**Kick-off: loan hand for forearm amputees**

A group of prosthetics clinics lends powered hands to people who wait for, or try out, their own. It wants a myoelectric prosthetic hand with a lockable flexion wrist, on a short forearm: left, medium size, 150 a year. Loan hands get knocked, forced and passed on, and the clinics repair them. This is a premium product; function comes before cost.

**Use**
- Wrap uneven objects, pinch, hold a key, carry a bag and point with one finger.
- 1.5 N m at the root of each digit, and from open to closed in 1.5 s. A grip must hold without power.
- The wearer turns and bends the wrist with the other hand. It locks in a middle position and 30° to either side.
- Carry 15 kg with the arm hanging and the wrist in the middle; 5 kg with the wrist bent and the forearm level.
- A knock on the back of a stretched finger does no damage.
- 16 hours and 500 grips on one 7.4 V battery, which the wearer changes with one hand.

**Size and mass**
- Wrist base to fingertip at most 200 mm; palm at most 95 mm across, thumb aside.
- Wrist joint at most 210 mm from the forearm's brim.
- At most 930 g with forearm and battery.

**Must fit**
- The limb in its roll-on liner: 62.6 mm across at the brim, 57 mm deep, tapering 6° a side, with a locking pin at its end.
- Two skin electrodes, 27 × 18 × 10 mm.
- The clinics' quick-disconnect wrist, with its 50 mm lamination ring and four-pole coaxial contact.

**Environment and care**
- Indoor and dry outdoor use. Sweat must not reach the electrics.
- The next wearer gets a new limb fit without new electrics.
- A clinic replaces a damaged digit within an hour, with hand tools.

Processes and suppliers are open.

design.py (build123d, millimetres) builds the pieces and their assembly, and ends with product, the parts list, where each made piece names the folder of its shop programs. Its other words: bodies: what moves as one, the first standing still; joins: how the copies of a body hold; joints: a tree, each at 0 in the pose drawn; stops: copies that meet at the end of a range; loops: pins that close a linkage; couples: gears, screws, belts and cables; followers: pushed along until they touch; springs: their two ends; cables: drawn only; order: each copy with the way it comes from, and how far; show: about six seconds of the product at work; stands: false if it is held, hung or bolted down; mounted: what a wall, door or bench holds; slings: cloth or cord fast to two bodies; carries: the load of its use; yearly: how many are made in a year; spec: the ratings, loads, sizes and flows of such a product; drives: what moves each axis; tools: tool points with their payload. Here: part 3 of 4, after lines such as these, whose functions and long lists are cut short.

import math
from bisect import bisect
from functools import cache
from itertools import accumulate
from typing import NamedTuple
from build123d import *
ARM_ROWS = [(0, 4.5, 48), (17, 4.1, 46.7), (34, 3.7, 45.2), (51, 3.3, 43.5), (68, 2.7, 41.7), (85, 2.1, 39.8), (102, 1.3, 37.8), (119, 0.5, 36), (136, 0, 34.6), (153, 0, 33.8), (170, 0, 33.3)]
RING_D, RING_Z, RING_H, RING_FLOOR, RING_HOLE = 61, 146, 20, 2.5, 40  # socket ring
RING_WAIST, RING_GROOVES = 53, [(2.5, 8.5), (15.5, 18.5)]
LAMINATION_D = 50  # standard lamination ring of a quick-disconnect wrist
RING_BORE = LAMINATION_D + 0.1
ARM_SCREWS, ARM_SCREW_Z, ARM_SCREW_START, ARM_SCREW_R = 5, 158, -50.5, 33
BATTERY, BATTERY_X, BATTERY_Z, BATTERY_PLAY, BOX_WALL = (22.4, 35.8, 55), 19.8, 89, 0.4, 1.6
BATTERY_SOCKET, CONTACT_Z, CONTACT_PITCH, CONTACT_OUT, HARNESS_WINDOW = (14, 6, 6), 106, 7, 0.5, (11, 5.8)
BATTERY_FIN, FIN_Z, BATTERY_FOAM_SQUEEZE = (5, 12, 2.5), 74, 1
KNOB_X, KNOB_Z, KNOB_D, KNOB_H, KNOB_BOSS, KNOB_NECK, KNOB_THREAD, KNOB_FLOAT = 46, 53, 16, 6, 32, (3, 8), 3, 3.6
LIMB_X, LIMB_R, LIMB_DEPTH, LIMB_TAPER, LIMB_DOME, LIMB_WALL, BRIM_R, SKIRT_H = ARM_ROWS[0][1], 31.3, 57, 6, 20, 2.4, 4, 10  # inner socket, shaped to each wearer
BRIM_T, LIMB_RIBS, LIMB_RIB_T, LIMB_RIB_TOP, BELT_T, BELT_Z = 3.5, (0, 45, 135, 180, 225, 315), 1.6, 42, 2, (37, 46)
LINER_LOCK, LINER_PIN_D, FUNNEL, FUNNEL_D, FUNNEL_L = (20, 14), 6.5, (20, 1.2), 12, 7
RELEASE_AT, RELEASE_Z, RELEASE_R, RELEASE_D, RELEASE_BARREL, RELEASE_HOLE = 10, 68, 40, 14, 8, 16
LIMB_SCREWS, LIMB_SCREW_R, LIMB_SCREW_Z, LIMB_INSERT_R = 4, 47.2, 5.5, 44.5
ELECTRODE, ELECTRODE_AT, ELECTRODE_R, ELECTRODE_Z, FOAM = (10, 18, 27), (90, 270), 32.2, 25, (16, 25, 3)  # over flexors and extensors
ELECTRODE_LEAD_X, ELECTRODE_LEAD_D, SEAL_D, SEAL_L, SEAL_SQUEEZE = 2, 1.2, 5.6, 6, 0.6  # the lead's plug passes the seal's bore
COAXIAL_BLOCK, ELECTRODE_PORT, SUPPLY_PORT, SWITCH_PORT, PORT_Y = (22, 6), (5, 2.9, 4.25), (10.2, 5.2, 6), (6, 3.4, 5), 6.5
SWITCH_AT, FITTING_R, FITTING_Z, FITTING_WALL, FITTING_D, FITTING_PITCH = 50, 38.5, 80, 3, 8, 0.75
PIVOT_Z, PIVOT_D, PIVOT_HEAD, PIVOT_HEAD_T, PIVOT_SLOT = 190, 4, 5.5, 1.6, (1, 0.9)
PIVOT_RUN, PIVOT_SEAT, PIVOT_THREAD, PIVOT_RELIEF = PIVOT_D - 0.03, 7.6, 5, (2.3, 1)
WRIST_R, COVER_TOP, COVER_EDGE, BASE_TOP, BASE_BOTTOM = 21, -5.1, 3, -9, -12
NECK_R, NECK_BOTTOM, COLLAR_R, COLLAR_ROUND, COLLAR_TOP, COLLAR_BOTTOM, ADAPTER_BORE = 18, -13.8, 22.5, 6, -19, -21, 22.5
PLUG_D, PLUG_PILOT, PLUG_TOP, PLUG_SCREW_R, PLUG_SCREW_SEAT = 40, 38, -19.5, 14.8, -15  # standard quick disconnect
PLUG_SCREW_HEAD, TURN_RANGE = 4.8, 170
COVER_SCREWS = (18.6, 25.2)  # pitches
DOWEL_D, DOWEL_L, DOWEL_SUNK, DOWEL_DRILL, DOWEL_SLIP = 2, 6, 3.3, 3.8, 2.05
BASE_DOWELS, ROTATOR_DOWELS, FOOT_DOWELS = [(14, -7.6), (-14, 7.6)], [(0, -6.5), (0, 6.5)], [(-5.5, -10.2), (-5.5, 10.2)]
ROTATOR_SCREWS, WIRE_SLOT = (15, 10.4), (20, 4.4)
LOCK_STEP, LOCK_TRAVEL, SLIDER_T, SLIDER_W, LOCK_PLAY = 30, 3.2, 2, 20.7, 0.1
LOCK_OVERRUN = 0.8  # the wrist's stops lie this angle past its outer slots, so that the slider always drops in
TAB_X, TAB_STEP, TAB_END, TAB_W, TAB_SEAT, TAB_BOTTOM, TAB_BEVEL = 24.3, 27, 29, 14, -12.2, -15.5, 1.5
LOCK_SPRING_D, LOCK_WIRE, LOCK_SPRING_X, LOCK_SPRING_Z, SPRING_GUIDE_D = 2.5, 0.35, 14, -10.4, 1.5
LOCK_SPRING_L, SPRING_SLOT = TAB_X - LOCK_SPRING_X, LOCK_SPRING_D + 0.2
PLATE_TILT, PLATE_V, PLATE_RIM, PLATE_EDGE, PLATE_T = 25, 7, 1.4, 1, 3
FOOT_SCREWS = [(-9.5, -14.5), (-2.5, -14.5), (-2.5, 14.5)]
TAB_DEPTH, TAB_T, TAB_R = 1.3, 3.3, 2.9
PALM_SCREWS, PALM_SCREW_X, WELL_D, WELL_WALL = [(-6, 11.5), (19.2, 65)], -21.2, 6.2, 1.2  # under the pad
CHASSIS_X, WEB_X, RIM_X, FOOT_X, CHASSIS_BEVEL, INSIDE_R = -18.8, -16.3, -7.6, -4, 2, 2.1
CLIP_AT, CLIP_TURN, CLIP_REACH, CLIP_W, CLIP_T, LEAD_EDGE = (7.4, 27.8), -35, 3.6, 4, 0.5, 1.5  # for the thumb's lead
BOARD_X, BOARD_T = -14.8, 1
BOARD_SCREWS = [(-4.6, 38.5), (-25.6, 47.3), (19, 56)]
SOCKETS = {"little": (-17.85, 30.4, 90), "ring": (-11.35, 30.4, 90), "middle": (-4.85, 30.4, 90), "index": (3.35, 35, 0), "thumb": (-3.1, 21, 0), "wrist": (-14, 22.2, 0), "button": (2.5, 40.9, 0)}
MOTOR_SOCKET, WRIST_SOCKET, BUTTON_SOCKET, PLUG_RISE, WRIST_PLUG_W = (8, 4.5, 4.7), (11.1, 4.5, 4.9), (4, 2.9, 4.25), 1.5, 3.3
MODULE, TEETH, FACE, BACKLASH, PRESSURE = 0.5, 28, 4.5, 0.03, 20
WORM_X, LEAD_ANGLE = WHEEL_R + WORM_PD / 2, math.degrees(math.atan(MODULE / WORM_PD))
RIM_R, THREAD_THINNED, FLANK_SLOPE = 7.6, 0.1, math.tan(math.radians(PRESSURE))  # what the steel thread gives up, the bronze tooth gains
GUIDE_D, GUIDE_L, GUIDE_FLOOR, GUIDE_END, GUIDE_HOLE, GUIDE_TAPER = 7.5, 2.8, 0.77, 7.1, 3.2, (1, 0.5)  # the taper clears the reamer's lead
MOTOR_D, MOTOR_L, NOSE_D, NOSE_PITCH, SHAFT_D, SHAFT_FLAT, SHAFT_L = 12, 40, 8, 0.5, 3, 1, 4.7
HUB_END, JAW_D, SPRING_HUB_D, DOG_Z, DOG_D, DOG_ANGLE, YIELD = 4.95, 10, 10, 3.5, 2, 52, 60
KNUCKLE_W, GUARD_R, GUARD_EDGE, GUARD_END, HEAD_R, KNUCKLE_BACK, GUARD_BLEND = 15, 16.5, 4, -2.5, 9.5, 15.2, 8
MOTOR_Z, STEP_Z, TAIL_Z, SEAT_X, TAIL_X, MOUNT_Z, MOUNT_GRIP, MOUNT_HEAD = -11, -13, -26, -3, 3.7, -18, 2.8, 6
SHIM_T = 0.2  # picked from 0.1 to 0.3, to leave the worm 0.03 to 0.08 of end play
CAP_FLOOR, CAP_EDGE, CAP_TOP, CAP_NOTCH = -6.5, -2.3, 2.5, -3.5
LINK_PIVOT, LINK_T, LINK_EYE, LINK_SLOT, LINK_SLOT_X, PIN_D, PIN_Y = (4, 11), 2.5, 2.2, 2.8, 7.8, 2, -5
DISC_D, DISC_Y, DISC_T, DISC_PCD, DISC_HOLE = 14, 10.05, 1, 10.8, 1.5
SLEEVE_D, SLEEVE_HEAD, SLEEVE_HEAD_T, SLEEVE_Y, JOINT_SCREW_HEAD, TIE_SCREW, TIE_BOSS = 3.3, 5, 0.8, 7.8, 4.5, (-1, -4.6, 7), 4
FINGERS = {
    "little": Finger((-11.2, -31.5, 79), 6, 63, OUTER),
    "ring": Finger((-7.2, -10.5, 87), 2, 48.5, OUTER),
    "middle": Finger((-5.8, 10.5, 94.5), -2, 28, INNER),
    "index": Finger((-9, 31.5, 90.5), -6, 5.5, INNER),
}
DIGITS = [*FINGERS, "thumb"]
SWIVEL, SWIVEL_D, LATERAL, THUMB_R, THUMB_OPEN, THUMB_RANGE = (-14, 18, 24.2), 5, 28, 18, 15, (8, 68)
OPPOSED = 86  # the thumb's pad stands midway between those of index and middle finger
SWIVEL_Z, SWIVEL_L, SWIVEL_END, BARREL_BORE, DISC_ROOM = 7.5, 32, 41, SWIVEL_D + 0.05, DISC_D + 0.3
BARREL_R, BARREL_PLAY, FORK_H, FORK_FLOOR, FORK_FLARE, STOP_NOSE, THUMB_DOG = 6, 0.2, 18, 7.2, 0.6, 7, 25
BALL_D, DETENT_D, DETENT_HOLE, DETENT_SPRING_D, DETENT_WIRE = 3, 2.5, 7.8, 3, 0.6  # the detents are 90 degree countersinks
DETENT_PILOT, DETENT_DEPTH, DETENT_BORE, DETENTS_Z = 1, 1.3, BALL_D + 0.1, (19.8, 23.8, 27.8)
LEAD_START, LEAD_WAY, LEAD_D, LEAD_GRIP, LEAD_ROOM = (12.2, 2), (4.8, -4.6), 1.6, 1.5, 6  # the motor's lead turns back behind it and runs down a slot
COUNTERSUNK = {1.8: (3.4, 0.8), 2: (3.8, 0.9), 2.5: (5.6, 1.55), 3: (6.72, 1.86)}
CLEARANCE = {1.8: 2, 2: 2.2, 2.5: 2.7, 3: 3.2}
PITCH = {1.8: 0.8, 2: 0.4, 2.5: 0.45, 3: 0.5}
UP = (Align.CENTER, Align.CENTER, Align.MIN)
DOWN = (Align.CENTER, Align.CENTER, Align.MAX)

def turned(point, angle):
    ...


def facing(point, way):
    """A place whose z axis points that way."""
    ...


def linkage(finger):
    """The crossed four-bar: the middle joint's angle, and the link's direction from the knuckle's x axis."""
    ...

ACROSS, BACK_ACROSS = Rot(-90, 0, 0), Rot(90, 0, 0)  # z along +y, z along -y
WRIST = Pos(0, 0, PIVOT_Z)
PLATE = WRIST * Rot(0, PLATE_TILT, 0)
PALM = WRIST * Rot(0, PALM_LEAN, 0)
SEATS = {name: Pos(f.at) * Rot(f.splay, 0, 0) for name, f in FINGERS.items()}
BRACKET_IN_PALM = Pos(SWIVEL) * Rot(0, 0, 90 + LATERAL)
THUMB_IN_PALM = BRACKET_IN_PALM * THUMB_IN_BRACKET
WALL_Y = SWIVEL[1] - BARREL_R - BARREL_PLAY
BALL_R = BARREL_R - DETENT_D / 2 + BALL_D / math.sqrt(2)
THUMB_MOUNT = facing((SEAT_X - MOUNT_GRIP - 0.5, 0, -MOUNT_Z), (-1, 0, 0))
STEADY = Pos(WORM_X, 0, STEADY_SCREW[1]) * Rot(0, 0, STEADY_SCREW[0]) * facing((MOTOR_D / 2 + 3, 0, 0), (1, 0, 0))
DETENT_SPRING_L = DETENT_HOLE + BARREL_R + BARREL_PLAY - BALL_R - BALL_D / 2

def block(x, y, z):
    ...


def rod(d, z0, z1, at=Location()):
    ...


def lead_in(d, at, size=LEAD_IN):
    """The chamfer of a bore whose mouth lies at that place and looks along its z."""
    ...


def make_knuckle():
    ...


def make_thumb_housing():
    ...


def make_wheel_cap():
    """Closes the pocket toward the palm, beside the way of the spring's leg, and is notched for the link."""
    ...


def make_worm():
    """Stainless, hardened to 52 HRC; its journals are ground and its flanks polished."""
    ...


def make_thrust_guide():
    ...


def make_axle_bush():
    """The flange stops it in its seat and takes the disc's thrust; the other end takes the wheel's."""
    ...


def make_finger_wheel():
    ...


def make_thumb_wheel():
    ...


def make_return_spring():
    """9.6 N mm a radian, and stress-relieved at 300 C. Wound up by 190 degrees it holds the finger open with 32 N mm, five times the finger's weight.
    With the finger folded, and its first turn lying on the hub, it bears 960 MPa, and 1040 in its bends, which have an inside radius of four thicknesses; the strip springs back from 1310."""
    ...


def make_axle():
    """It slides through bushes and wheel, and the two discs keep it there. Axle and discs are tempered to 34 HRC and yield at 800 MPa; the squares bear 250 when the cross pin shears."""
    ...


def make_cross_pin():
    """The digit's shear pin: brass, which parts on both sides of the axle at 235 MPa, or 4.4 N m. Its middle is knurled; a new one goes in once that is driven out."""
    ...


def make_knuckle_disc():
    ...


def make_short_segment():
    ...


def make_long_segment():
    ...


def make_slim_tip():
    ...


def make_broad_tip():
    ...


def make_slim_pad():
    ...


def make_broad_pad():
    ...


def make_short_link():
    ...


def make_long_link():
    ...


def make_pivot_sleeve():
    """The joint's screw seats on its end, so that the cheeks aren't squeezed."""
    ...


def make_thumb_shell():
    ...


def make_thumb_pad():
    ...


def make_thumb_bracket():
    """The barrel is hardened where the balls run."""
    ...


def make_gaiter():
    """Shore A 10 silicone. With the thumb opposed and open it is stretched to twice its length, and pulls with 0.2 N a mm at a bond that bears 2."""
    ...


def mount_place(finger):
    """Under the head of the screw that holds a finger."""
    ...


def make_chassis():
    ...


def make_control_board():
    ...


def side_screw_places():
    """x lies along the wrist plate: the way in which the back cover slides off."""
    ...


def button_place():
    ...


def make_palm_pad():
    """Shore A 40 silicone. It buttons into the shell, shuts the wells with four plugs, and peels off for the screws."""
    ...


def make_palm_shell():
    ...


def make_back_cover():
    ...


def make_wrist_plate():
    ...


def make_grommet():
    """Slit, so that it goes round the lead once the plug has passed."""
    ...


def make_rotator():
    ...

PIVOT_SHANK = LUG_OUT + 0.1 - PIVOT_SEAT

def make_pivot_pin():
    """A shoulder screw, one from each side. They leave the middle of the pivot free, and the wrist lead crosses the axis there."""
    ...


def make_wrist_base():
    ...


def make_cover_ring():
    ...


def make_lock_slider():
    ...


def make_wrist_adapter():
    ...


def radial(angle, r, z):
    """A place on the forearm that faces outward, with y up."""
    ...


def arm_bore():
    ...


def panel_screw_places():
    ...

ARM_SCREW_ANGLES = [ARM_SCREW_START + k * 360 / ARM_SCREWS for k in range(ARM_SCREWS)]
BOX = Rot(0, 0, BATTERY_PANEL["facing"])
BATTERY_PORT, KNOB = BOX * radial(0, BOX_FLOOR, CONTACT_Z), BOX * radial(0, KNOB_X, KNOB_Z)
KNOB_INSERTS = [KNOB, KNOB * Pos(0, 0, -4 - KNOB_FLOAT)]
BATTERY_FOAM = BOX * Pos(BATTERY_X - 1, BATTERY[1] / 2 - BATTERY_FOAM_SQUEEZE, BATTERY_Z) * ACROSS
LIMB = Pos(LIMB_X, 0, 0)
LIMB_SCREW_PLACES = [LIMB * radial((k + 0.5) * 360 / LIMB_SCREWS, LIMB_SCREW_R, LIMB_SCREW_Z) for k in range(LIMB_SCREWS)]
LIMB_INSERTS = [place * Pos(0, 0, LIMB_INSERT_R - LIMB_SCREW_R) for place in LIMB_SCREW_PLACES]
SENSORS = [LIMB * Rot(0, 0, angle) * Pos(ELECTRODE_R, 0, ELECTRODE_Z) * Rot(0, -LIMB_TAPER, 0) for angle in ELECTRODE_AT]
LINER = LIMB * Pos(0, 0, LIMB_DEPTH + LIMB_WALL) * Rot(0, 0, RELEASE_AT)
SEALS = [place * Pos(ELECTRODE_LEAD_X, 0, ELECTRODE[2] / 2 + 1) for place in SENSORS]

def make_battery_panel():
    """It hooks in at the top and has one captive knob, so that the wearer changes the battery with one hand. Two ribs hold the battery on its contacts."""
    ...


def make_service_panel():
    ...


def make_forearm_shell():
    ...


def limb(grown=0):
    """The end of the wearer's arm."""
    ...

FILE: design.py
def make_inner_socket():
    """A sealed cup for the limb in its liner, which parts it from all wiring. Its skirt and six ribs seat in the shell's taper, and the liner's pin hangs in a lock on its dome.
    With the forearm level and 50 N in the hand its brim bears 8 MPa, and no place more than 14, of the 45 that sintered PA12 has."""
    deep, wide, high = (size / 2 for size in ELECTRODE)

    def pocket(front, wall):
        with BuildSketch(Plane.YZ.offset(front)) as outline:
            RectangleRounded(2 * (wide + 0.5 + wall), 2 * (high + 0.5 + wall), 2 + wall)
        return Solid.extrude(outline.sketch.face(), (deep + FOAM[2] + wall - front, 0, 0))

    with BuildPart() as cup:
        add([limb(LIMB_WALL), rod(2 * ARM_ROWS[0][2], 0, BRIM_T), tube(2 * ARM_ROWS[0][2], 2 * LIMB_INSERT_R - 2.6, 0, SKIRT_H)])
        fillet(cup.edges().filter_by(GeomType.CIRCLE).group_by(Axis.Z)[1].sort_by(SortBy.RADIUS)[0], BRIM_R)
        add([Rot(0, 0, angle) * block((0, 50), (-LIMB_RIB_T / 2, LIMB_RIB_T / 2), (1, LIMB_RIB_TOP)) for angle in LIMB_RIBS])
        # A belt carries the hoop's pull past the electrodes' pockets
        add(limb(LIMB_WALL + BELT_T) & rod(2 * ARM_ROWS[0][2], *BELT_Z))
        add(limb(), mode=Mode.SUBTRACT)
        fillet(cup.edges().filter_by(GeomType.CIRCLE).group_by(Axis.Z)[0].sort_by(SortBy.RADIUS)[0], BRIM_R)
    with BuildPart() as bosses:
        add([place * pocket(-deep - 1, BOX_WALL) for place in SENSORS] + [rod(SEAL_D + 2 * BOX_WALL, 0, SEAL_L + 0.5, place) for place in SEALS])
        # Seat of the lock, and a fork that clocks it by its button's barrel
        add([rod(LINER_LOCK[0], -LIMB_WALL, 0, LINER), LINER * block((LINER_LOCK[0] / 2 + 0.3, 14), (-6, 6), (-LIMB_WALL, 9))])
        add(LINER * block((0, 15), (-RELEASE_BARREL / 2 - 0.2, RELEASE_BARREL / 2 + 0.2), (3, 10)), mode=Mode.SUBTRACT)
        add(LIMB * limb(LIMB_WALL / 2), mode=Mode.SUBTRACT)
    with BuildPart() as part:
        add([LIMB * cup.part, bosses.part])
        add([place * block((-4.5, 4.5), (1 - LIMB_SCREW_Z, SKIRT_H - LIMB_SCREW_Z), (-5.5, 0)) for place in LIMB_INSERTS])
        add(arm_bore(), mode=Mode.INTERSECT)
        add([place * pocket(-deep - 2, 0) for place in SENSORS] + [rod(SEAL_D, -1, SEAL_L + 1, place) for place in SEALS], mode=Mode.SUBTRACT)
        add([rod(4, -4, 2, place) for place in LIMB_INSERTS], mode=Mode.SUBTRACT)
        add([rod(FUNNEL_D + 0.3, -LIMB_WALL, 0, LINER), rod(FUNNEL[0] + 0.4, -2 * LIMB_WALL, -LIMB_WALL, LINER)], mode=Mode.SUBTRACT)
    return part.part


def foam_outline():
    with BuildSketch() as outline:
        RectangleRounded(*FOAM[:2], 2)
    return outline.sketch


def foam_pad():
    with BuildPart() as part:
        extrude(foam_outline(), amount=FOAM[2])
    return part.part


def make_electrode_foam():
    """Self-adhesive on both faces. The limb presses it 1 mm, and it keeps the contacts on the skin, through two windows in the liner."""
    return foam_pad()


def make_battery_foam():
    """Self-adhesive. Its friction keeps the battery in its box while the panel is off."""
    return foam_pad()


def make_socket_ring():
    with BuildPart() as part:
        Cylinder(RING_D / 2, RING_H, align=UP)
        add(rod(RING_BORE, RING_FLOOR, RING_H), mode=Mode.SUBTRACT)
        chamfer(part.edges().filter_by(GeomType.CIRCLE).filter_by(lambda e: abs(e.center().Z - RING_FLOOR) > 1), 0.5)
        Hole(RING_HOLE / 2)
        add([tube(RING_D + 1, RING_WAIST, *span) for span in RING_GROOVES], mode=Mode.SUBTRACT)
        add([rod(3, -7, 1, radial(angle, RING_D / 2, ARM_SCREW_Z - RING_Z)) for angle in ARM_SCREW_ANGLES], mode=Mode.SUBTRACT)
    return part.part


# ---------------------------------------------------------------- Bought parts


def lobes(d, depth, top):
    """A six-lobe recess."""
    with BuildPart() as recess:
        with BuildSketch(Plane.XY.offset(top)):
            Circle(d / 2)
            with PolarLocations(0.56 * d, 6):
                Circle(0.19 * d, mode=Mode.SUBTRACT)
        extrude(amount=-depth)
    return recess.part


@cache
def make_countersunk_screw(d, length):
    head, depth = COUNTERSUNK[d]
    with BuildPart() as part:
        Cone(d / 2, head / 2, depth, align=DOWN)
        Cylinder(d / 2, length, align=DOWN)
        add(lobes(0.45 * head, 0.75 * depth, 0), mode=Mode.SUBTRACT)
    return part.part


@cache
def make_headed_screw(d, length, head, height, rounding=0.2):
    with BuildPart() as part:
        Cylinder(head / 2, height, align=UP)
        fillet(part.edges().sort_by(Axis.Z)[-1], rounding)
        Cylinder(d / 2, length, align=DOWN)
        with BuildSketch(Plane.XY.offset(height)):
            RegularPolygon(0.36 * d, 6, major_radius=False)
        extrude(amount=-0.55 * height, mode=Mode.SUBTRACT)
    return part.part

def make_joint_screw():
    with BuildPart() as part:
        Cylinder(JOINT_SCREW_HEAD / 2, SLEEVE_HEAD_T, align=UP)
        fillet(part.edges().sort_by(Axis.Z)[-1], 0.3)
        Cylinder(1, 5, align=DOWN)
        add(lobes(1.75, 0.7, SLEEVE_HEAD_T), mode=Mode.SUBTRACT)
    return part.part


@cache
def make_dowel(d, length):
    with BuildPart() as part:
        Cylinder(d / 2, length, align=UP)
        chamfer(part.edges().filter_by(GeomType.CIRCLE), d / 10)
    return part.part


def make_knurled_pin():
    """Its last third is knurled straight, and bites into one wall of the fork."""
    with BuildPart() as part:
        add(make_dowel(PIN_D, 10))
        with BuildSketch(Plane.XY.offset(6.7)), PolarLocations(PIN_D / 2 - 0.12, 12):
            RegularPolygon(0.22, 4)
        extrude(amount=3)
    return part.part


def make_swivel_pin():
    """m6. The wrist plate lies across its way out."""
    with BuildPart() as part:
        add(make_dowel(SWIVEL_D + 0.01, SWIVEL_L))
        add(rod(3, 0, 6), mode=Mode.SUBTRACT)
    return part.part


def tube(outer, inner, z0, z1):
    with BuildPart() as part:
        add(rod(outer, z0, z1))
        Hole(inner / 2)
    return part.part


@cache
def make_spring_pin(d):
    with BuildPart() as part:
        add(tube(d + 0.04, 0.6 * d, 0, 10))
        add(block((-0.1, 0.1), (0, d), (0, 10)), mode=Mode.SUBTRACT)
    return part.part


def make_motor_shim():
    return tube(MOTOR_D, NOSE_D + 0.1, 0, SHIM_T)


def make_insert(d, length):
    return tube(d + 1, d, -length, 0)


def make_lock_spring():
    return tube(LOCK_SPRING_D, LOCK_SPRING_D - 2 * LOCK_WIRE, 0, LOCK_SPRING_L)


def make_detent_spring():
    return tube(DETENT_SPRING_D, DETENT_SPRING_D - 2 * DETENT_WIRE, 0, DETENT_SPRING_L)


def make_detent_ball():
    with BuildPart() as part:
        Sphere(BALL_D / 2)
    return part.part


def make_gearmotor():
    """Planetary head, motor and encoder, from the face that seats on the knuckle."""
    with BuildPart() as part:
        Cylinder(MOTOR_D / 2, MOTOR_L, align=DOWN)
        chamfer(part.edges().filter_by(GeomType.CIRCLE), 0.3)
        for z in (-16, -35.5):
            add(rod(MOTOR_D + 1, z - 0.4, z) - rod(MOTOR_D - 0.5, z - 1, z + 1), mode=Mode.SUBTRACT)
        Cylinder(NOSE_D / 2, -MOTOR_Z - GUIDE_END, align=UP)
        add(rod(SHAFT_D + 0.04, 0, 5), mode=Mode.SUBTRACT)
    return part.part


def make_motor_shaft():
    nose = -MOTOR_Z - GUIDE_END
    with BuildPart() as part:
        add(rod(SHAFT_D, 0.02, nose + SHAFT_L))
        add(block((SHAFT_FLAT, 3), (-2, 2), (nose + 0.3, 12)), mode=Mode.SUBTRACT)
    return part.part


SOCKET_Z, FUSE_L, POWER_RISE = RING_Z + RING_FLOOR - PIVOT_Z, 7, 5
COAXIAL_REAR = Pos(0, 0, SOCKET_Z - COAXIAL_BLOCK[1]) * Rot(180, 0, 0)
SUPPLY, SIGNALS = COAXIAL_REAR * Pos(0, 0, -SUPPLY_PORT[2]), [COAXIAL_REAR * Pos(0, -side * PORT_Y, -ELECTRODE_PORT[2]) for side in (1, -1)]
SWITCH_REAR = Pos(0, 0, SWITCH_PORT[2] - 12) * Rot(180, 0, 0)


def make_disconnect_socket():
    floor, stop = SOCKET_Z + 4, 2 * math.degrees(math.asin(1 / 15))
    with BuildPart() as part:
        add(rod(LAMINATION_D, SOCKET_Z, COLLAR_BOTTOM - 0.3))
        add([rod(PLUG_D + 0.1, floor, 0), rod(PLUG_D + 2.2, -29.1, -26.9), rod(9, SOCKET_Z, 0), rod(33, floor - 2, floor) - rod(27, floor - 3, floor + 1)], mode=Mode.SUBTRACT)
        gap = 180 - TURN_RANGE - stop / 2
        with BuildSketch(Plane.XY.offset(floor)):
            Polygon((0, 0), turned((-18, 0), -gap), turned((-18, 0), gap), align=None)
            Circle(10, mode=Mode.SUBTRACT)
        extrude(amount=-2.5)
    return part.part


def make_disconnect_plug():
    floor = SOCKET_Z + 4.05
    with BuildPart() as part:
        add([rod(PLUG_D, floor, COLLAR_BOTTOM - 0.1), rod(PLUG_PILOT - 0.05, floor, PLUG_TOP), rod(PLUG_D + 2, -29, -27), rod(2, floor - 1.8, floor, Pos(15, 0))])
        Hole(8)
        add([rod(2.5, PLUG_TOP - 7, PLUG_TOP, place) for place in PolarLocations(PLUG_SCREW_R, 4)], mode=Mode.SUBTRACT)
    return part.part


def make_coaxial_plug():
    """Its rear block has keyed sockets for the battery's lead and the two electrodes."""
    with BuildPart() as part:
        add([rod(COAXIAL_BLOCK[0], SOCKET_Z - COAXIAL_BLOCK[1], SOCKET_Z), rod(9, SOCKET_Z, SOCKET_Z + 4), rod(4, SOCKET_Z, -26)])
        add([SUPPLY * plug_room(SUPPLY_PORT), *(place * plug_room(ELECTRODE_PORT) for place in SIGNALS)], mode=Mode.SUBTRACT)
    return part.part


def make_coaxial_socket():
    with BuildPart() as part:
        add(rod(16, SOCKET_Z + 4.1, -24))
        add(rod(4.05, SOCKET_Z, -25.9), mode=Mode.SUBTRACT)
    return part.part


def make_back_button():
    with BuildPart() as part:
        Cylinder(5, 0.9, align=UP)
        chamfer(part.edges().sort_by(Axis.Z)[-1], 0.4)
        add(rod(7.4, 0.4, 1) - rod(6.4, 0, 2), mode=Mode.SUBTRACT)
        Cylinder(FITTING_D / 2, 6, align=DOWN)
    return part.part


def make_panel_nut():
    with BuildPart() as part:
        with BuildSketch(Plane.XY.offset(-FITTING_WALL)):
            RegularPolygon(5, 6, major_radius=False)
            Circle(FITTING_D / 2, mode=Mode.SUBTRACT)
        extrude(amount=-2)
    return part.part


def rounded_box(size, r):
    with BuildPart() as part:
        Box(*size)
        fillet(part.edges(), r)
    return part.part


def make_battery():
    """It is drawn out by a fin."""
    with BuildPart() as part:
        add(rounded_box(BATTERY, 1.5))
        with Locations(((BATTERY[0] + BATTERY_FIN[0]) / 2, 0, FIN_Z - BATTERY_Z)):
            Box(*BATTERY_FIN)
    return part.part


def make_battery_socket():
    with BuildPart() as part:
        Box(*BATTERY_SOCKET, align=DOWN)
        with GridLocations(CONTACT_PITCH, 0, 2, 1):
            Cylinder(1.2, CONTACT_OUT, align=UP)
    return part.part


def make_panel_knob():
    """Once its short thread has been screwed through the panel's insert, it floats there on its neck. Four turns open it."""
    with BuildPart() as part:
        Cylinder(KNOB_D / 2, KNOB_H, align=UP)
        chamfer(part.edges().filter_by(GeomType.CIRCLE), 0.5)
        with PolarLocations(KNOB_D / 2, 36):
            Box(0.6, 0.6, KNOB_H, rotation=(0, 0, 45), align=UP, mode=Mode.SUBTRACT)
        add([rod(KNOB_NECK[0], -KNOB_NECK[1], 0), rod(4, -KNOB_NECK[1] - KNOB_THREAD, -KNOB_NECK[1])])
    return part.part


def make_liner_lock():
    """The ribbed pin of the wearer's roll-on liner clicks into its blind bore, and the button lets it go."""
    button = radial(0, 0, RELEASE_Z - LIMB_DEPTH - LIMB_WALL)
    with BuildPart() as part:
        Cylinder(LINER_LOCK[0] / 2, LINER_LOCK[1], align=UP)
        add([rod(RELEASE_BARREL, 0, 20, button), rod(4, 0, RELEASE_R - LIMB_X, button), rod(RELEASE_D, RELEASE_R - LIMB_X - 2.5, RELEASE_R - LIMB_X, button)])
        add([rod(FUNNEL_D, 0, FUNNEL_L - LIMB_WALL + 0.6), rod(LINER_PIN_D, 0, LINER_LOCK[1] - 1)], mode=Mode.SUBTRACT)
    return part.part


def make_lock_funnel():
    """It guides the pin and clamps the lock on the dome; a rubber face under its flange seals the hole."""
    with BuildPart() as part:
        Cylinder(FUNNEL[0] / 2, FUNNEL[1], align=DOWN)
        Cylinder(FUNNEL_D / 2, FUNNEL_L, align=UP)
        with BuildSketch(Plane.XY.offset(-FUNNEL[1])):
            RegularPolygon(LINER_PIN_D / 2, 6, major_radius=False)
        extrude(amount=FUNNEL[1] + FUNNEL_L, mode=Mode.SUBTRACT)
        add(lead_in(LINER_PIN_D, facing((0, 0, -FUNNEL[1]), (0, 0, -1)), 2), mode=Mode.SUBTRACT)
    return part.part


def make_lead_seal():
    """Two lips grip the bore and it grips the lead, on which it is threaded before the plug is crimped."""
    with BuildPart() as part:
        Cylinder(SEAL_D / 2 - 0.4, SEAL_L, align=UP)
        add([rod(SEAL_D + SEAL_SQUEEZE, z, z + 1) for z in (1, SEAL_L - 2)])
        Hole(ELECTRODE_LEAD_D / 2 - 0.1)
    return part.part


def make_lead_clip():
    eye = Pos(CLIP_REACH, 0, LEAD_D / 2 + CLIP_T) * ACROSS
    with BuildPart() as part:
        add([block((-CLIP_W / 2, CLIP_REACH), (-CLIP_W / 2, CLIP_W / 2), (0, 2 * CLIP_T)), rod(LEAD_D + 2 * CLIP_T - 0.1, -CLIP_W / 2, CLIP_W / 2, eye)])
        Hole(CLEARANCE[2] / 2)
        add(rod(LEAD_D - 0.05, -CLIP_W, CLIP_W, eye), mode=Mode.SUBTRACT)
    return part.part


def make_electrode_fuse():
    with BuildPart() as part:
        Cylinder(1.5, FUSE_L, align=DOWN)
    return part.part


def make_electrode():
    with BuildPart() as part:
        add(rounded_box(ELECTRODE, 1))
        with Locations(*[(-ELECTRODE[0] / 2, 0, z) for z in (-9, 0, 9)]):
            Box(1, 12, 4.5)
    return part.part


def make_power_switch():
    with BuildPart() as part:
        add([rod(6.5, -12, -8), rod(FITTING_D, -8, 0), rod(11, 0, 1.8), rod(6.5, 0, 4)])
        add(SWITCH_REAR * plug_room(SWITCH_PORT), mode=Mode.SUBTRACT)
    return part.part


def plug_nose(size, tight=0):
    """The part of a plug that enters its socket, with a key on one side."""
    long, wide, _ = size
    with BuildSketch() as nose:
        Rectangle(long - 1 + tight, wide - 1.2 + tight)
        with Locations((long / 4, wide / 2 - 0.6)):
            Rectangle(0.5, 0.6)
    return nose.sketch


def plug_room(size):
    with BuildPart() as room:
        extrude(Plane.XY.offset(1.2) * plug_nose(size), amount=size[2])
    return room.part


def make_socket(size):
    with BuildPart() as part:
        Box(*size, align=UP)
        add(plug_room(size), mode=Mode.SUBTRACT)
    return part.part


def make_plug(size, wide=None, rise=PLUG_RISE):
    with BuildPart() as part:
        with Locations((0, 0, size[2])):
            Box(size[0] - 0.6, wide or size[1], rise, align=UP)
        extrude(Plane.XY.offset(1.2) * plug_nose(size, 0.03), amount=size[2] - 1.2)
    return part.part


# ---------------------------------------------------------------- Assembly

KNUCKLES = [PALM * seat for seat in SEATS.values()]
SEGMENTS = [k * Rot(0, -f.bent, 0) for k, f in zip(KNUCKLES, FINGERS.values())]
JOINTS = [s * Pos(0, 0, f.kind.length) for s, f in zip(SEGMENTS, FINGERS.values())]
TIPS = [j * Rot(0, -linkage(f)[0], 0) for j, f in zip(JOINTS, FINGERS.values())]
LINK_FEET = [k * Pos(LINK_PIVOT[0], 0, LINK_PIVOT[1]) for k in KNUCKLES]
LINK_HEADS = [t * Pos(f.kind.pin[0], 0, f.kind.pin[1]) for t, f in zip(TIPS, FINGERS.values())]
LINKS = [foot * BACK_ACROSS * Rot(0, 0, linkage(f)[1]) * Pos(0, 0, -LINK_T / 2) for foot, f in zip(LINK_FEET, FINGERS.values())]
BRACKET, THUMB = PALM * BRACKET_IN_PALM, PALM * THUMB_IN_PALM
DRIVES = [*KNUCKLES, THUMB * Rot(180, 0, 0)]
WHEEL_ANGLES = [*(f.bent + DOG_ANGLE for f in FINGERS.values()), THUMB_DOG]
AXLES = [d * Rot(0, -a, 0) * ACROSS for d, a in zip(DRIVES, WHEEL_ANGLES)]
WORMS = [d * Pos(WORM_X, 0, 0) * Rot(0, 0, 180 - TEETH * a) for d, a in zip(DRIVES, WHEEL_ANGLES)]
ENDS = [axle * side for axle in AXLES for side in (Location(), Rot(180, 0, 0))]
BOARD_PLACE = PALM * Plane.YZ.offset(BOARD_X).location
PORTS = {name: BOARD_PLACE * Pos(y, z, BOARD_T) * Rot(0, 0, turn) for name, (y, z, turn) in SOCKETS.items()}
SWITCH, BUTTON = radial(SWITCH_AT, FITTING_R, FITTING_Z), PALM * button_place()
FUSES = [WRIST * place * Pos(0, 0, ELECTRODE_PORT[2] + PLUG_RISE) * Rot(180, 0, 0) for place in SIGNALS]
CLIP = PALM * Plane.YZ.offset(FOOT_X).location * Pos(CLIP_AT) * Rot(0, 0, CLIP_TURN)
DOWELS = [frame * Pos(*at, z) for frame, z, points in ((WRIST, BASE_BOTTOM - DOWEL_SUNK, BASE_DOWELS), (PLATE, PLATE_V - DOWEL_SUNK, ROTATOR_DOWELS), (PLATE, PLATE_V + PLATE_T + DOWEL_SUNK - DOWEL_L, FOOT_DOWELS)) for at in points]
PIVOTS = [WRIST * side * Pos(0, 0, PIVOT_SEAT + PIVOT_SHANK) for side in (BACK_ACROSS, ACROSS)]
DETENTS = [PALM * Pos(SWIVEL[0], 0, z) * ACROSS for z in DETENTS_Z]

if __name__ == "__main__":
    knuckle, worm, guide, motor, shaft = make_knuckle(), make_worm(), make_thrust_guide(), make_gearmotor(), make_motor_shaft()
    finger_wheel, spring, axle, disc, bush = make_finger_wheel(), make_return_spring(), make_axle(), make_knuckle_disc(), make_axle_bush()
    short_segment, long_segment, slim_tip, broad_tip, slim_pad, broad_pad = make_short_segment(), make_long_segment(), make_slim_tip(), make_broad_tip(), make_slim_pad(), make_broad_pad()
    short_link, long_link, sleeve, shim, insert, electrode = make_short_link(), make_long_link(), make_pivot_sleeve(), make_motor_shim(), make_insert(2, 3), make_electrode()
    cap, nut, cross_pin, detent_spring, ball = make_wheel_cap(), make_panel_nut(), make_cross_pin(), make_detent_spring(), make_detent_ball()
    sunk, pin, motor_socket, motor_plug = make_countersunk_screw, make_knurled_pin(), make_socket(MOTOR_SOCKET), make_plug(MOTOR_SOCKET)
    big_insert, foam, fuse, pivot_pin = make_insert(3, 4), make_electrode_foam(), make_electrode_fuse(), make_pivot_pin()
    knob_insert, seal, electrode_plug, joint_screw = make_insert(4, 4), make_lead_seal(), make_plug(ELECTRODE_PORT), make_joint_screw()
    assembly = Compound(children=[
        Location() * make_forearm_shell(),  # Forearm shell-1
        Location() * make_battery_panel(),  # Battery panel-1
        Location() * make_service_panel(),  # Service panel-1
        *[place * sunk(1.8, 10) for place in panel_screw_places()],  # Panel screw
        KNOB * make_panel_knob(),  # Panel knob-1
        *[place * knob_insert for place in KNOB_INSERTS],  # Knob insert
        BOX * Pos(BATTERY_X, 0, BATTERY_Z) * make_battery(),  # Battery-1
        BATTERY_FOAM * make_battery_foam(),  # Battery foam-1
        BATTERY_PORT * make_battery_socket(),  # Battery socket-1
        Location() * make_inner_socket(),  # Inner socket-1
        *[place * big_insert for place in LIMB_INSERTS],  # Arm insert
        LINER * make_liner_lock(),  # Liner lock-1
        LINER * Pos(0, 0, -LIMB_WALL) * make_lock_funnel(),  # Lock funnel-1
        *[place * make_headed_screw(3, 6, 5.7, 1.65, 1.4) for place in LIMB_SCREW_PLACES],  # Brim screw
        *[place * electrode for place in SENSORS],  # Electrode
        *[place * radial(0, ELECTRODE[0] / 2, 0) * foam for place in SENSORS],  # Electrode foam
        *[place * seal for place in SEALS],  # Lead seal
        *[place * fuse for place in FUSES],  # Electrode fuse
        *[WRIST * place * electrode_plug for place in SIGNALS],  # Electrode plug
        WRIST * SUPPLY * make_plug(SUPPLY_PORT, rise=POWER_RISE),  # Supply plug-1
        SWITCH * make_power_switch(),  # Power switch-1
        SWITCH * SWITCH_REAR * make_plug(SWITCH_PORT, rise=POWER_RISE),  # Switch plug-1
        Pos(0, 0, RING_Z) * make_socket_ring(),  # Socket ring-1
        *[radial(angle, ARM_SCREW_R, ARM_SCREW_Z) * sunk(3, 6) for angle in ARM_SCREW_ANGLES],  # Forearm screw
        WRIST * make_disconnect_socket(),  # Disconnect socket-1
        WRIST * make_disconnect_plug(),  # Disconnect plug-1
        WRIST * make_coaxial_plug(),  # Coaxial plug-1
        WRIST * make_coaxial_socket(),  # Coaxial socket-1
        WRIST * make_wrist_adapter(),  # Wrist adapter-1
        *[WRIST * place * Pos(0, 0, PLUG_SCREW_SEAT) * make_headed_screw(2.5, 10, 4.5, 2.5) for place in PolarLocations(PLUG_SCREW_R, 4)],  # Adapter screw
        WRIST * make_wrist_base(),  # Wrist base-1
        WRIST * make_lock_slider(),  # Lock slider-1
        WRIST * facing((LOCK_SPRING_X, 0, LOCK_SPRING_Z), (1, 0, 0)) * make_lock_spring(),  # Lock spring-1
        WRIST * facing((TAB_END - 0.3, 0, LOCK_SPRING_Z), (-1, 0, 0)) * make_spring_pin(SPRING_GUIDE_D),  # Spring guide-1
        WRIST * make_cover_ring(),  # Cover ring-1
        *[WRIST * place * Pos(0, 0, COVER_TOP) * sunk(2.5, 12) for place in GridLocations(*COVER_SCREWS, 2, 2)],  # Ring screw
        PLATE * make_rotator(),  # Rotator-1
        *[place * Rot(0, 0, -30) * pivot_pin for place in PIVOTS],  # Pivot pin
        PLATE * make_wrist_plate(),  # Wrist plate-1
        *[PLATE * place * Pos(0, 0, PLATE_V + PLATE_T) * sunk(3, 8) for place in GridLocations(*ROTATOR_SCREWS, 2, 2)],  # Plate screw
        *[PLATE * facing((u, y, PLATE_V), (0, 0, -1)) * sunk(3, 8) for u, y in FOOT_SCREWS],  # Foot screw
        *[place * make_dowel(DOWEL_D, DOWEL_L) for place in DOWELS],  # Dowel
        PLATE * Pos(0, 0, PLATE_V + PLATE_T) * make_grommet(),  # Grommet-1
        PALM * make_chassis(),  # Chassis-1
        BOARD_PLACE * make_control_board(),  # Control board-1
        *[BOARD_PLACE * Pos(y, z, BOARD_T) * make_headed_screw(2, 4, 3.8, 2) for y, z in BOARD_SCREWS],  # Board screw
        CLIP * make_lead_clip(),  # Lead clip-1
        CLIP * Pos(0, 0, 2 * CLIP_T) * make_headed_screw(2, 4, 3.8, 2),  # Clip screw-1
        *[PORTS[digit] * motor_socket for digit in DIGITS],  # Motor socket
        *[PORTS[digit] * motor_plug for digit in DIGITS],  # Motor plug
        PORTS["wrist"] * make_socket(WRIST_SOCKET),  # Wrist socket-1
        PORTS["wrist"] * make_plug(WRIST_SOCKET, WRIST_PLUG_W),  # Wrist plug-1
        PORTS["button"] * make_socket(BUTTON_SOCKET),  # Button socket-1
        PORTS["button"] * make_plug(BUTTON_SOCKET),  # Button plug-1
        PALM * make_palm_shell(),  # Palm shell-1
        *[PALM * facing((PALM_SCREW_X, y, z), (-1, 0, 0)) * sunk(2.5, 8) for y, z in PALM_SCREWS],  # Palm screw
        PALM * make_palm_pad(),  # Palm pad-1
        PALM * make_back_cover(),  # Back cover-1
        *[PALM * place * Pos(0, 0, -TAB_DEPTH - 0.2) * insert for place in side_screw_places()],  # Insert
        *[PALM * place * Pos(0, 0, -0.1) * sunk(2, 4) for place in side_screw_places()],  # Cover screw
        BUTTON * make_back_button(),  # Back button-1
        *[place * nut for place in (SWITCH, BUTTON)],  # Panel nut
        *[place * knuckle for place in KNUCKLES],  # Knuckle
        *[place * cap for place in KNUCKLES],  # Wheel cap
        *[PALM * mount_place(f) * make_headed_screw(3, 8, 5.7, 1.65, 1.4) for f in FINGERS.values()],  # Finger screw
        DRIVES[4] * make_thumb_housing(),  # Thumb housing-1
        *[d * Pos(WORM_X, 0, MOTOR_Z) * motor for d in DRIVES],  # Gearmotor
        *[d * Pos(WORM_X, 0, MOTOR_Z) * shim for d in DRIVES],  # Motor shim
        *[w * Pos(0, 0, MOTOR_Z) * shaft for w in WORMS],  # Motor shaft
        *[w * worm for w in WORMS],  # Worm
        *[d * Pos(WORM_X, 0, 0) * side * Pos(0, 0, GUIDE_END) * guide for d in DRIVES for side in (Location(), Rot(180, 0, 0))],  # Thrust guide
        *[a * finger_wheel for a in AXLES[:4]],  # Finger wheel
        AXLES[4] * make_thumb_wheel(),  # Thumb wheel-1
        *[a * spring for a in AXLES[:4]],  # Return spring
        *[a * axle for a in AXLES],  # Axle
        *[a * Pos(0, 0, DOG_Z) * ACROSS * cross_pin for a in AXLES],  # Cross pin
        *[end * Pos(0, 0, KNUCKLE_W / 2) * bush for end in ENDS],  # Axle bush
        *[end * Pos(0, 0, DISC_Y) * disc for end in ENDS],  # Knuckle disc
        *[end * Pos(0, 0, DISC_Y) * sunk(2, 4) for end in ENDS],  # Disc screw
        *[place * short_segment for place in SEGMENTS[:2]],  # Short segment
        *[place * long_segment for place in SEGMENTS[2:]],  # Long segment
        *[place * slim_tip for place in TIPS[:2]],  # Slim tip
        *[place * broad_tip for place in TIPS[2:]],  # Broad tip
        *[place * slim_pad for place in TIPS[:2]],  # Slim pad
        *[place * broad_pad for place in TIPS[2:]],  # Broad pad
        *[place * short_link for place in LINKS[:2]],  # Short link
        *[place * long_link for place in LINKS[2:]],  # Long link
        *[place * Pos(0, PIN_Y, 0) * ACROSS * pin for place in LINK_FEET + LINK_HEADS],  # Link pin
        *[place * Pos(0, SLEEVE_Y, 0) * ACROSS * sleeve for place in JOINTS],  # Pivot sleeve
        *[place * Pos(0, -SLEEVE_Y, 0) * BACK_ACROSS * joint_screw for place in JOINTS],  # Joint screw
        *[place * Pos(TIE_SCREW) * BACK_ACROSS * sunk(1.8, 10) for place in TIPS],  # Tip screw
        BRACKET * make_thumb_bracket(),  # Thumb bracket-1
        PALM * Pos(*SWIVEL[:2], SWIVEL_Z) * make_swivel_pin(),  # Swivel pin-1
        *[place * Pos(0, 0, WALL_Y - DETENT_HOLE) * detent_spring for place in DETENTS],  # Detent spring
        *[place * Pos(0, 0, SWIVEL[1] - BALL_R) * ball for place in DETENTS],  # Detent ball
        THUMB * make_thumb_shell(),  # Thumb shell-1
        THUMB * make_thumb_pad(),  # Thumb pad-1
        THUMB * THUMB_MOUNT * sunk(3, 8),  # Thumb screw-1
        THUMB * STEADY * sunk(1.8, 3),  # Steady screw-1
        THUMB * make_gaiter(),  # Gaiter-1
    ])


# ---------------------------------------------------------------- Product


def spot(place, *point):
    return [round(v, 3) for v in (place * Pos(*point)).position] if point else spot(place, 0, 0, 0)


def way(place, *vector):
    return [round(v, 5) for v in (place * Pos(*vector)).position - place.position]


def copies(name, *numbers):
    return [f"{name}-{n}" for n in numbers]


def one(name, k):
    return f"{name}-{k + 1}"


def pair(name, k):
    return copies(name, 2 * k + 1, 2 * k + 2)


def patterned(k):
    """Finger k's segment, tip, pad and link."""
    names = ("Short segment", "Slim tip", "Slim pad", "Short link") if k < 2 else ("Long segment", "Broad tip", "Broad pad", "Long link")
    return [one(name, k % 2) for name in names]


def housing_of(k):
    return one("Knuckle", k) if k < 4 else "Thumb housing-1"


def wheel_of(k):
    return one("Finger wheel", k) if k < 4 else "Thumb wheel-1"


def fixed_parts(k):
    return [housing_of(k), one("Gearmotor", k), one("Motor shim", k), *pair("Thrust guide", k), *pair("Axle bush", k)]


def axle_parts(k):
    return [one("Axle", k), one("Cross pin", k), *pair("Knuckle disc", k), *pair("Disc screw", k)]


def made(name, material, finish, **more):
    return {name: {"folder": name.lower().replace(" ", "_"), "material": material, "finish": finish, **more}}


def thread(male, d, pitch, start, end):
    return {"male": male, "d": d, "pitch": pitch, "from": list(start), "to": list(end)}


def sunk_screw(d, length, finish):
    name = f"ISO 14581 M{d}x{length} countersunk six-lobe screw with locking patch, A2" if d == 2 else f"countersunk thread-forming screw for plastics {d}x{length}, A2"
    threads = [thread(True, d, PITCH[d] if d == 2 else -PITCH[d], (0, 0, -COUNTERSUNK[d][1]), (0, 0, -length))]
    return {"bought": name, "material": "stainless steel 304", "finish": finish, "threads": threads}


def headed_screw(name, d, length):
    return {"bought": f"{name} M{d}x{length} with locking patch, A2", "material": "stainless steel 304", "finish": "blackened steel", "threads": [thread(True, d, PITCH[d], (0, 0, 0), (0, 0, -length))]}


def put(what, place=None, vector=None, travel=20, **more):
    step = {"put": [what] if isinstance(what, str) else what, **more}
    return {**step, "from": way(place, *vector), "travel": travel} if place else step


def each(names, places, travel=12):
    """Screws and inserts, each along its own axis."""
    return [put(name, place, (0, 0, 1), travel) for name, place in zip(names, places)]


def drive_steps(k):
    drive, (upper, lower) = DRIVES[k], pair("Thrust guide", k)
    steps = [put(housing_of(k)), *each(pair("Axle bush", k), ENDS[2 * k :], 6)]
    steps += [put(name, drive, (0, 0, -1), 36) for name in (upper, one("Worm", k), lower, one("Motor shim", k))]
    return [*steps, put([one("Gearmotor", k), one("Motor shaft", k)], drive, (0, 0, -1), 26)]


def axle_steps(k):
    steps = [put(one("Axle", k), AXLES[k], (0, 0, 1), 22), put(one("Cross pin", k), AXLES[k], (0, -1, 0), 24)]
    return steps + each(pair("Knuckle disc", k), ENDS[2 * k :], 5) + each(pair("Disc screw", k), ENDS[2 * k :], 6)

def finger_steps(k):
    segment, tip, pad, rod_ = patterned(k)
    return [
        {"group": f"{DIGITS[k]} wheel", "steps": [put(wheel_of(k)), put(one("Return spring", k), AXLES[k], (0, 0, -1), 6)]},
        {"group": f"{DIGITS[k]} tip", "steps": [put(tip), put(pad, TIPS[k], (-1, 0, 0), 10), put(one("Tip screw", k), TIPS[k], (0, -1, 0), 12)]},
        {"group": f"{DIGITS[k]} finger", "steps": [
            *drive_steps(k),
            put(f"@{DIGITS[k]} wheel", DRIVES[k], (-1, 0, 0), 20),
            put(rod_, DRIVES[k], (-1, 0, 1), 25),
            put(one("Link pin", k), DRIVES[k], (0, 1, 0), 14),
            put(segment, SEGMENTS[k], (0, 0, 1), 55),
            *axle_steps(k),
            put(one("Wheel cap", k), DRIVES[k], (-1, 0, -2), 16, turn={"at": spot(DRIVES[k], -RIM_R, 0, CAP_TOP), "axis": way(DRIVES[k], 0, 1, 0), "angle": 18}),
            put(f"@{DIGITS[k]} tip", TIPS[k], (0, 0, 1), 25),
            put(one("Pivot sleeve", k), JOINTS[k], (0, 1, 0), 17),
            put(one("Joint screw", k), JOINTS[k], (0, -1, 0), 8),
            put(one("Link pin", k + 4), JOINTS[k], (0, 1, 0), 14),
        ]},
    ]


BLACK, SOFT, BRIGHT, DARK_METAL = "#1b1b1c plastic", "#161617 rubber", "aluminium", "black anodised"
ALLOY, STAINLESS, HARD_STAINLESS, BRONZE = "aluminium 7075-T6", "stainless steel 303", "stainless steel 420", "phosphor bronze"
GEARMOTOR = "12 mm DC motor 7.4 V 1.4 A with 35:1 gearhead, Hall encoder, M8x0.5 nose and 6-pin plug"
DISCONNECT, COAXIAL = "prosthetic quick-disconnect wrist with ball ring and 15 degree ratchet", "coaxial slip ring connector, 4 poles 8 A, with sockets for battery and electrodes"
PIN_LOCK = "airtight shuttle lock for an arm liner's pin, 400 N, with release button and sealing funnel"
FITTING_THREAD = thread(True, FITTING_D, FITTING_PITCH, (0, 0, 0), (0, 0, -6))

pieces = {
    **made("Forearm shell", "PA12", BLACK), **made("Battery panel", "PA12", BLACK), **made("Service panel", "PA12", BLACK),
    **made("Inner socket", "PA12", BLACK), **made("Electrode foam", "foam", SOFT), **made("Battery foam", "foam", SOFT), **made("Grommet", "silicone", SOFT), **made("Palm pad", "silicone", SOFT),
    **made("Socket ring", "aluminium 6061-T6", DARK_METAL), **made("Wrist adapter", ALLOY, DARK_METAL), **made("Wrist base", ALLOY, DARK_METAL),
    **made("Lock slider", HARD_STAINLESS, "stainless steel"), **made("Lock spring", "stainless steel 304", "stainless steel"), **made("Cover ring", ALLOY, BRIGHT),
    **made("Rotator", ALLOY, BRIGHT, threads=[thread(False, 3, PITCH[3], (0, side * PIVOT_SEAT, 0), (0, side * WIRE_SLOT[1] / 2, 0)) for side in (1, -1)]), **made("Wrist plate", ALLOY, BRIGHT), **made("Chassis", ALLOY, BRIGHT),
    **made("Pivot pin", STAINLESS, "blackened steel", threads=[thread(True, 3, PITCH[3], (0, 0, -PIVOT_SHANK - PIVOT_RELIEF[1]), (0, 0, -PIVOT_SHANK - PIVOT_THREAD))]),
    **made("Control board", "FR4", "green"), **made("Palm shell", "PA12", BLACK), **made("Back cover", "PA12", BLACK),
    **made("Knuckle", ALLOY, BRIGHT), **made("Thumb housing", ALLOY, BRIGHT), **made("Worm", HARD_STAINLESS, "stainless steel"),
    **made("Thrust guide", BRONZE, "bronze"), **made("Axle bush", BRONZE, "bronze"), **made("Finger wheel", BRONZE, "bronze"), **made("Thumb wheel", BRONZE, "bronze"), **made("Cross pin", "brass C360", "brass"),
    **made("Return spring", "stainless spring steel 301", "stainless steel", flexible=True), **made("Axle", HARD_STAINLESS, "stainless steel"), **made("Knuckle disc", HARD_STAINLESS, "stainless steel"),
    **made("Wheel cap", "PA12", BLACK), **made("Short segment", "PA12", BLACK), **made("Long segment", "PA12", BLACK), **made("Slim tip", "PA12", BLACK), **made("Broad tip", "PA12", BLACK),
    **made("Slim pad", "silicone", SOFT), **made("Broad pad", "silicone", SOFT), **made("Thumb pad", "silicone", SOFT), **made("Gaiter", "silicone", SOFT),
    **made("Short link", "nickel silver", "nickel"), **made("Long link", "nickel silver", "nickel"), **made("Pivot sleeve", STAINLESS, "blackened steel"),
    **made("Thumb bracket", HARD_STAINLESS, "stainless steel"), **made("Thumb shell", "PA12", BLACK), **made("Detent spring", "stainless steel 304", "stainless steel"),
    "Gearmotor": {"bought": GEARMOTOR, "material": "steel", "finish": "stainless steel", "grams": 23, "threads": [thread(True, NOSE_D, NOSE_PITCH, (0, 0, 0), (0, 0, -MOTOR_Z - GUIDE_END))]},
    "Motor shaft": {"bought": GEARMOTOR, "material": "steel", "finish": "stainless steel", "grams": 0.4},
    "Disconnect socket": {"bought": DISCONNECT, "material": "aluminium", "finish": DARK_METAL, "grams": 45},
    "Disconnect plug": {"bought": DISCONNECT, "material": "aluminium", "finish": DARK_METAL, "grams": 55, "threads": [thread(False, 2.5, 0.45, spot(p, 0, 0, PLUG_TOP), spot(p, 0, 0, PLUG_TOP - 7)) for p in PolarLocations(PLUG_SCREW_R, 4)]},
    "Coaxial plug": {"bought": COAXIAL, "material": "brass", "finish": "brass", "grams": 5},
    "Liner lock": {"bought": PIN_LOCK, "material": "aluminium", "finish": DARK_METAL, "grams": 15, "threads": [thread(False, FUNNEL_D, 1, (0, 0, 0), (0, 0, FUNNEL_L - LIMB_WALL + 0.6))]},
    "Lock funnel": {"bought": f"pin funnel M{FUNNEL_D}x1 of that lock, with bonded rubber seal", "material": "aluminium", "finish": DARK_METAL, "threads": [thread(True, FUNNEL_D, 1, (0, 0, 1), (0, 0, FUNNEL_L))]},
    "Lead seal": {"bought": f"silicone single-wire seal for a {SEAL_D} bore", "material": "silicone", "finish": SOFT},
    "Lead clip": {"bought": f"nylon P-clip for a {LEAD_D} cable", "material": "PA6", "finish": "white plastic"},
    "Coaxial socket": {"bought": COAXIAL, "material": "plastic", "finish": "white plastic", "grams": 5},
    "Battery": {"bought": "exchangeable lithium-ion battery 7.4 V 2000 mAh with protection circuit, balancer, thermistor and 5 A resettable fuse", "material": "plastic", "finish": "black plastic", "grams": 85},
    "Battery socket": {"bought": "connector with two sprung pins, 2 poles 6 A", "material": "plastic", "finish": "black plastic", "grams": 1},
    "Electrode fuse": {"bought": "in-line resettable fuse 0.1 A 16 V in a sleeve", "material": "plastic", "finish": "black plastic", "grams": 0.2},
    "Panel knob": {"bought": "captive knurled panel screw M4, head 16, aluminium", "material": "aluminium", "finish": DARK_METAL, "threads": [thread(True, 4, 0.7, (0, 0, -KNOB_NECK[1]), (0, 0, -KNOB_NECK[1] - KNOB_THREAD))]},
    "Electrode": {"bought": "myoelectric electrode sensor 27x18x10, 7.4 V", "material": "plastic", "finish": "grey plastic", "grams": 5},
    "Power switch": {"bought": "latching push switch 12 V 8 A, M8x0.75 bush", "material": "brass", "finish": "black plastic", "grams": 3, "threads": [FITTING_THREAD]},
    "Back button": {"bought": "sealed push button switch 12 V 0.1 A, M8x0.75 bush", "material": "stainless steel", "finish": "dark grey paint", "grams": 2, "threads": [FITTING_THREAD]},
    "Panel nut": {"bought": "panel nut M8x0.75, 10 across flats", "material": "brass", "finish": "nickel", "threads": [thread(False, FITTING_D, FITTING_PITCH, (0, 0, -FITTING_WALL), (0, 0, -FITTING_WALL - 2))]},
    "Spring guide": {"bought": f"ISO 8752 slotted spring pin {SPRING_GUIDE_D}x10, A2", "material": "stainless steel", "finish": "stainless steel"},
    "Link pin": {"bought": "knurled pin 2x10, straight knurl over one third, A2", "material": "stainless steel", "finish": "blackened steel"},
    "Swivel pin": {"bought": f"DIN 7979 D hardened dowel {SWIVEL_D}x{SWIVEL_L} with M3 pull thread", "material": "steel", "finish": "stainless steel"},
    "Motor shim": {"bought": "shim washer 8x12x0.2, A2", "material": "stainless steel", "finish": "stainless steel"},
    **{name: {"bought": kind, "material": "plastic", "finish": "white plastic", "grams": grams} for name, kind, grams in [
        ("Motor socket", "Molex Pico-Clasp 501331-0607 connector, 6 poles 2 A", 0.2), ("Motor plug", "Molex Pico-Clasp 501330-0600 plug, 6 poles 2 A", 0.1),
        ("Wrist socket", "Molex Pico-SPOX 87437-0643 connector, 6 poles 2.5 A", 0.3), ("Wrist plug", "Molex Pico-SPOX 87439-0600 plug, 6 poles 2.5 A", 0.2),
        ("Button socket", "JST BM02B-SRSS-TB connector, 2 poles 1 A", 0.1), ("Button plug", "JST SHR-02V-S plug, 2 poles 1 A", 0.05),
        ("Electrode plug", "JST SHR-03V-S plug, 3 poles 1 A", 0.05), ("Supply plug", "keyed battery plug, 2 poles 8 A", 0.8), ("Switch plug", "keyed push-on plug, 2 poles 8 A", 0.3),
    ]},
    "Panel screw": sunk_screw(1.8, 10, "blackened steel"), "Tip screw": sunk_screw(1.8, 10, "blackened steel"), "Steady screw": sunk_screw(1.8, 3, "blackened steel"),
    "Cover screw": sunk_screw(2, 4, "blackened steel"), "Disc screw": sunk_screw(2, 4, "stainless steel"),
    "Joint screw": headed_screw("six-lobe wafer head screw", 2, 5),
    **{name: {"bought": size, "finish": finish} for name, size, finish in [
        ("Forearm screw", "ISO10642 M3x6", "stainless steel"), ("Adapter screw", "ISO4762 M2.5x10", "stainless steel"), ("Ring screw", "ISO10642 M2.5x12", "stainless steel"),
        ("Plate screw", "ISO10642 M3x8", "stainless steel"), ("Foot screw", "ISO10642 M3x8", "stainless steel"), ("Thumb screw", "ISO10642 M3x8", "stainless steel"),
        ("Board screw", "ISO4762 M2x4", "stainless steel"), ("Palm screw", "ISO10642 M2.5x8", "blackened steel"), ("Finger screw", "ISO7380 M3x8", "blackened steel"),
        ("Brim screw", "ISO7380 M3x6", "blackened steel"), ("Arm insert", "INSERT M3x4", "brass"), ("Dowel", "ISO2338 2x6", "stainless steel"),
        ("Insert", "INSERT M2x3", "brass"), ("Knob insert", "INSERT M4x4", "brass"), ("Clip screw", "ISO4762 M2x4", "stainless steel"), ("Detent ball", "BALL 3", "stainless steel"),
    ]},
}

SOCKET_COPIES = [*copies("Motor socket", 1, 2, 3, 4, 5), "Wrist socket-1", "Button socket-1"]
PLUG_COPIES = [name.replace("socket", "plug") for name in SOCKET_COPIES]

bodies = {
    "forearm": ["Forearm shell-1"],
    "wrist": ["Disconnect plug-1", "Coaxial socket-1", "Wrist adapter-1", "Wrist base-1", "Cover ring-1", "Lock spring-1", *pair("Dowel", 0), *copies("Adapter screw", 1, 2, 3, 4), *copies("Ring screw", 1, 2, 3, 4)],
    "slider": ["Lock slider-1", "Spring guide-1"],
    "palm": [
        "Rotator-1", *pair("Pivot pin", 0), "Wrist plate-1", "Chassis-1", "Control board-1", "Palm shell-1", "Palm pad-1", "Back cover-1", "Back button-1", "Panel nut-2", "Grommet-1", "Swivel pin-1", "Lead clip-1", "Clip screw-1", *copies("Dowel", 3, 4, 5, 6),
        *copies("Detent spring", 1, 2, 3), *pair("Palm screw", 0), *copies("Plate screw", 1, 2, 3, 4), *copies("Foot screw", 1, 2, 3), *copies("Board screw", 1, 2, 3),
        *copies("Insert", 1, 2, 3, 4, 5), *copies("Cover screw", 1, 2, 3, 4, 5), *SOCKET_COPIES, *PLUG_COPIES,
        *[name for k in range(4) for name in (*fixed_parts(k), one("Wheel cap", k), one("Finger screw", k), one("Link pin", k))],
    ],
    "thumb bracket": ["Thumb bracket-1", "Gaiter-1", "Thumb wheel-1", *axle_parts(4)],
    "thumb": [*fixed_parts(4), "Thumb shell-1", "Thumb pad-1", "Thumb screw-1", "Steady screw-1"],
}
joins = [
    ["Disconnect socket-1", "Socket ring-1", "glue"],
    ["Coaxial plug-1", "Disconnect socket-1", "press"], ["Coaxial socket-1", "Disconnect plug-1", "press"],  # both lock into the wrist unit with their own catches
    ["Grommet-1", "Wrist plate-1", "press"], ["Spring guide-1", "Lock slider-1", "press"],
    *[[name, host, "press"] for k, host in enumerate(("Wrist adapter-1", "Rotator-1", "Chassis-1")) for name in pair("Dowel", k)],
    ["Battery socket-1", "Forearm shell-1", "glue"], ["Battery foam-1", "Forearm shell-1", "glue"],
    *[[one("Electrode fuse", k), one("Electrode plug", k), "solder"] for k in range(2)], *[[name, "Inner socket-1", "press"] for name in pair("Lead seal", 0)],
    *[[one("Electrode foam", k), name, "glue"] for k in range(2) for name in (one("Electrode", k), "Inner socket-1")],
    *[[one("Insert", k), "Back cover-1", "press"] for k in range(5)],  # knurled, and melted in with a hot iron, as are the next
    *[[one("Arm insert", k), "Inner socket-1", "press"] for k in range(LIMB_SCREWS)], ["Knob insert-1", "Battery panel-1", "press"], ["Knob insert-2", "Forearm shell-1", "press"],
    ["Palm pad-1", "Palm shell-1", "snap"],
    ["Swivel pin-1", "Chassis-1", "press"],  # lightly, with a drop of bearing retainer, so that it can be pulled
    ["Thumb pad-1", "Thumb shell-1", "overmould"],
    *[[name, "Control board-1", "solder"] for name in SOCKET_COPIES],
    *[[plug, socket, "press"] for plug, socket in zip(PLUG_COPIES, SOCKET_COPIES)],  # held by their contacts and small latches, as are the next
    *[[plug, "Coaxial plug-1", "press"] for plug in (*pair("Electrode plug", 0), "Supply plug-1")], ["Switch plug-1", "Power switch-1", "press"],
]
BEND_RANGE = [-LOCK_OVERRUN, 2 * LOCK_STEP + LOCK_OVERRUN]
joints = [
    {"name": "wrist turn", "type": "hinge", "on": "forearm", "moves": "wrist", "at": spot(WRIST, 0, 0, -28), "axis": [0, 0, 1], "range": [-TURN_RANGE, TURN_RANGE], "holds_by": ["Disconnect socket-1", "Disconnect plug-1"]},
    {"name": "wrist lock", "type": "slide", "on": "wrist", "moves": "slider", "at": spot(WRIST, 0, 0, BASE_TOP + 1), "axis": [-1, 0, 0], "range": [0, LOCK_TRAVEL]},
    {"name": "wrist bend", "type": "hinge", "on": "wrist", "moves": "palm", "at": spot(WRIST), "axis": [0, -1, 0], "range": BEND_RANGE, "after": {"wrist lock": LOCK_TRAVEL}, "holds_by": ["Lock slider-1", "Rotator-1"]},
    {"name": "thumb swivel", "type": "hinge", "on": "palm", "moves": "thumb bracket", "at": spot(BRACKET), "axis": way(PALM, 0, 0, 1), "range": [0, OPPOSED - LATERAL], "holds_by": ["Detent ball-1", "Thumb bracket-1"]},
    {"name": "thumb", "type": "hinge", "on": "thumb bracket", "moves": "thumb", "at": spot(THUMB), "axis": way(THUMB, 0, -1, 0), "range": [THUMB_OPEN - THUMB_RANGE[1], THUMB_OPEN - THUMB_RANGE[0]]},
]
stops = [
    *[{"joint": "wrist turn", "at": end, "between": ["Disconnect plug-1", "Disconnect socket-1"]} for end in (-TURN_RANGE, TURN_RANGE)],
    *[{"joint": "wrist lock", "at": end, "between": ["Lock slider-1", "Wrist base-1"]} for end in (0, LOCK_TRAVEL)],
    *[{"joint": "wrist bend", "at": end, "between": ["Rotator-1", "Cover ring-1"]} for end in BEND_RANGE],
    *[{"joint": "thumb swivel", "at": end, "between": ["Thumb bracket-1", "Chassis-1"]} for end in (0, OPPOSED - LATERAL)],
]
springs = [
    {"copy": "Lock spring-1", "from": ["wrist", spot(WRIST, LOCK_SPRING_X, 0, LOCK_SPRING_Z)], "to": ["slider", spot(WRIST, LOCK_SPRING_X + LOCK_SPRING_L, 0, LOCK_SPRING_Z)]},
]
followers, loops, couples, drives = [], [], [], []
WRIST_SET, PEAK_TORQUE = {"wrist turn": 0, "wrist bend": 0}, 1.5
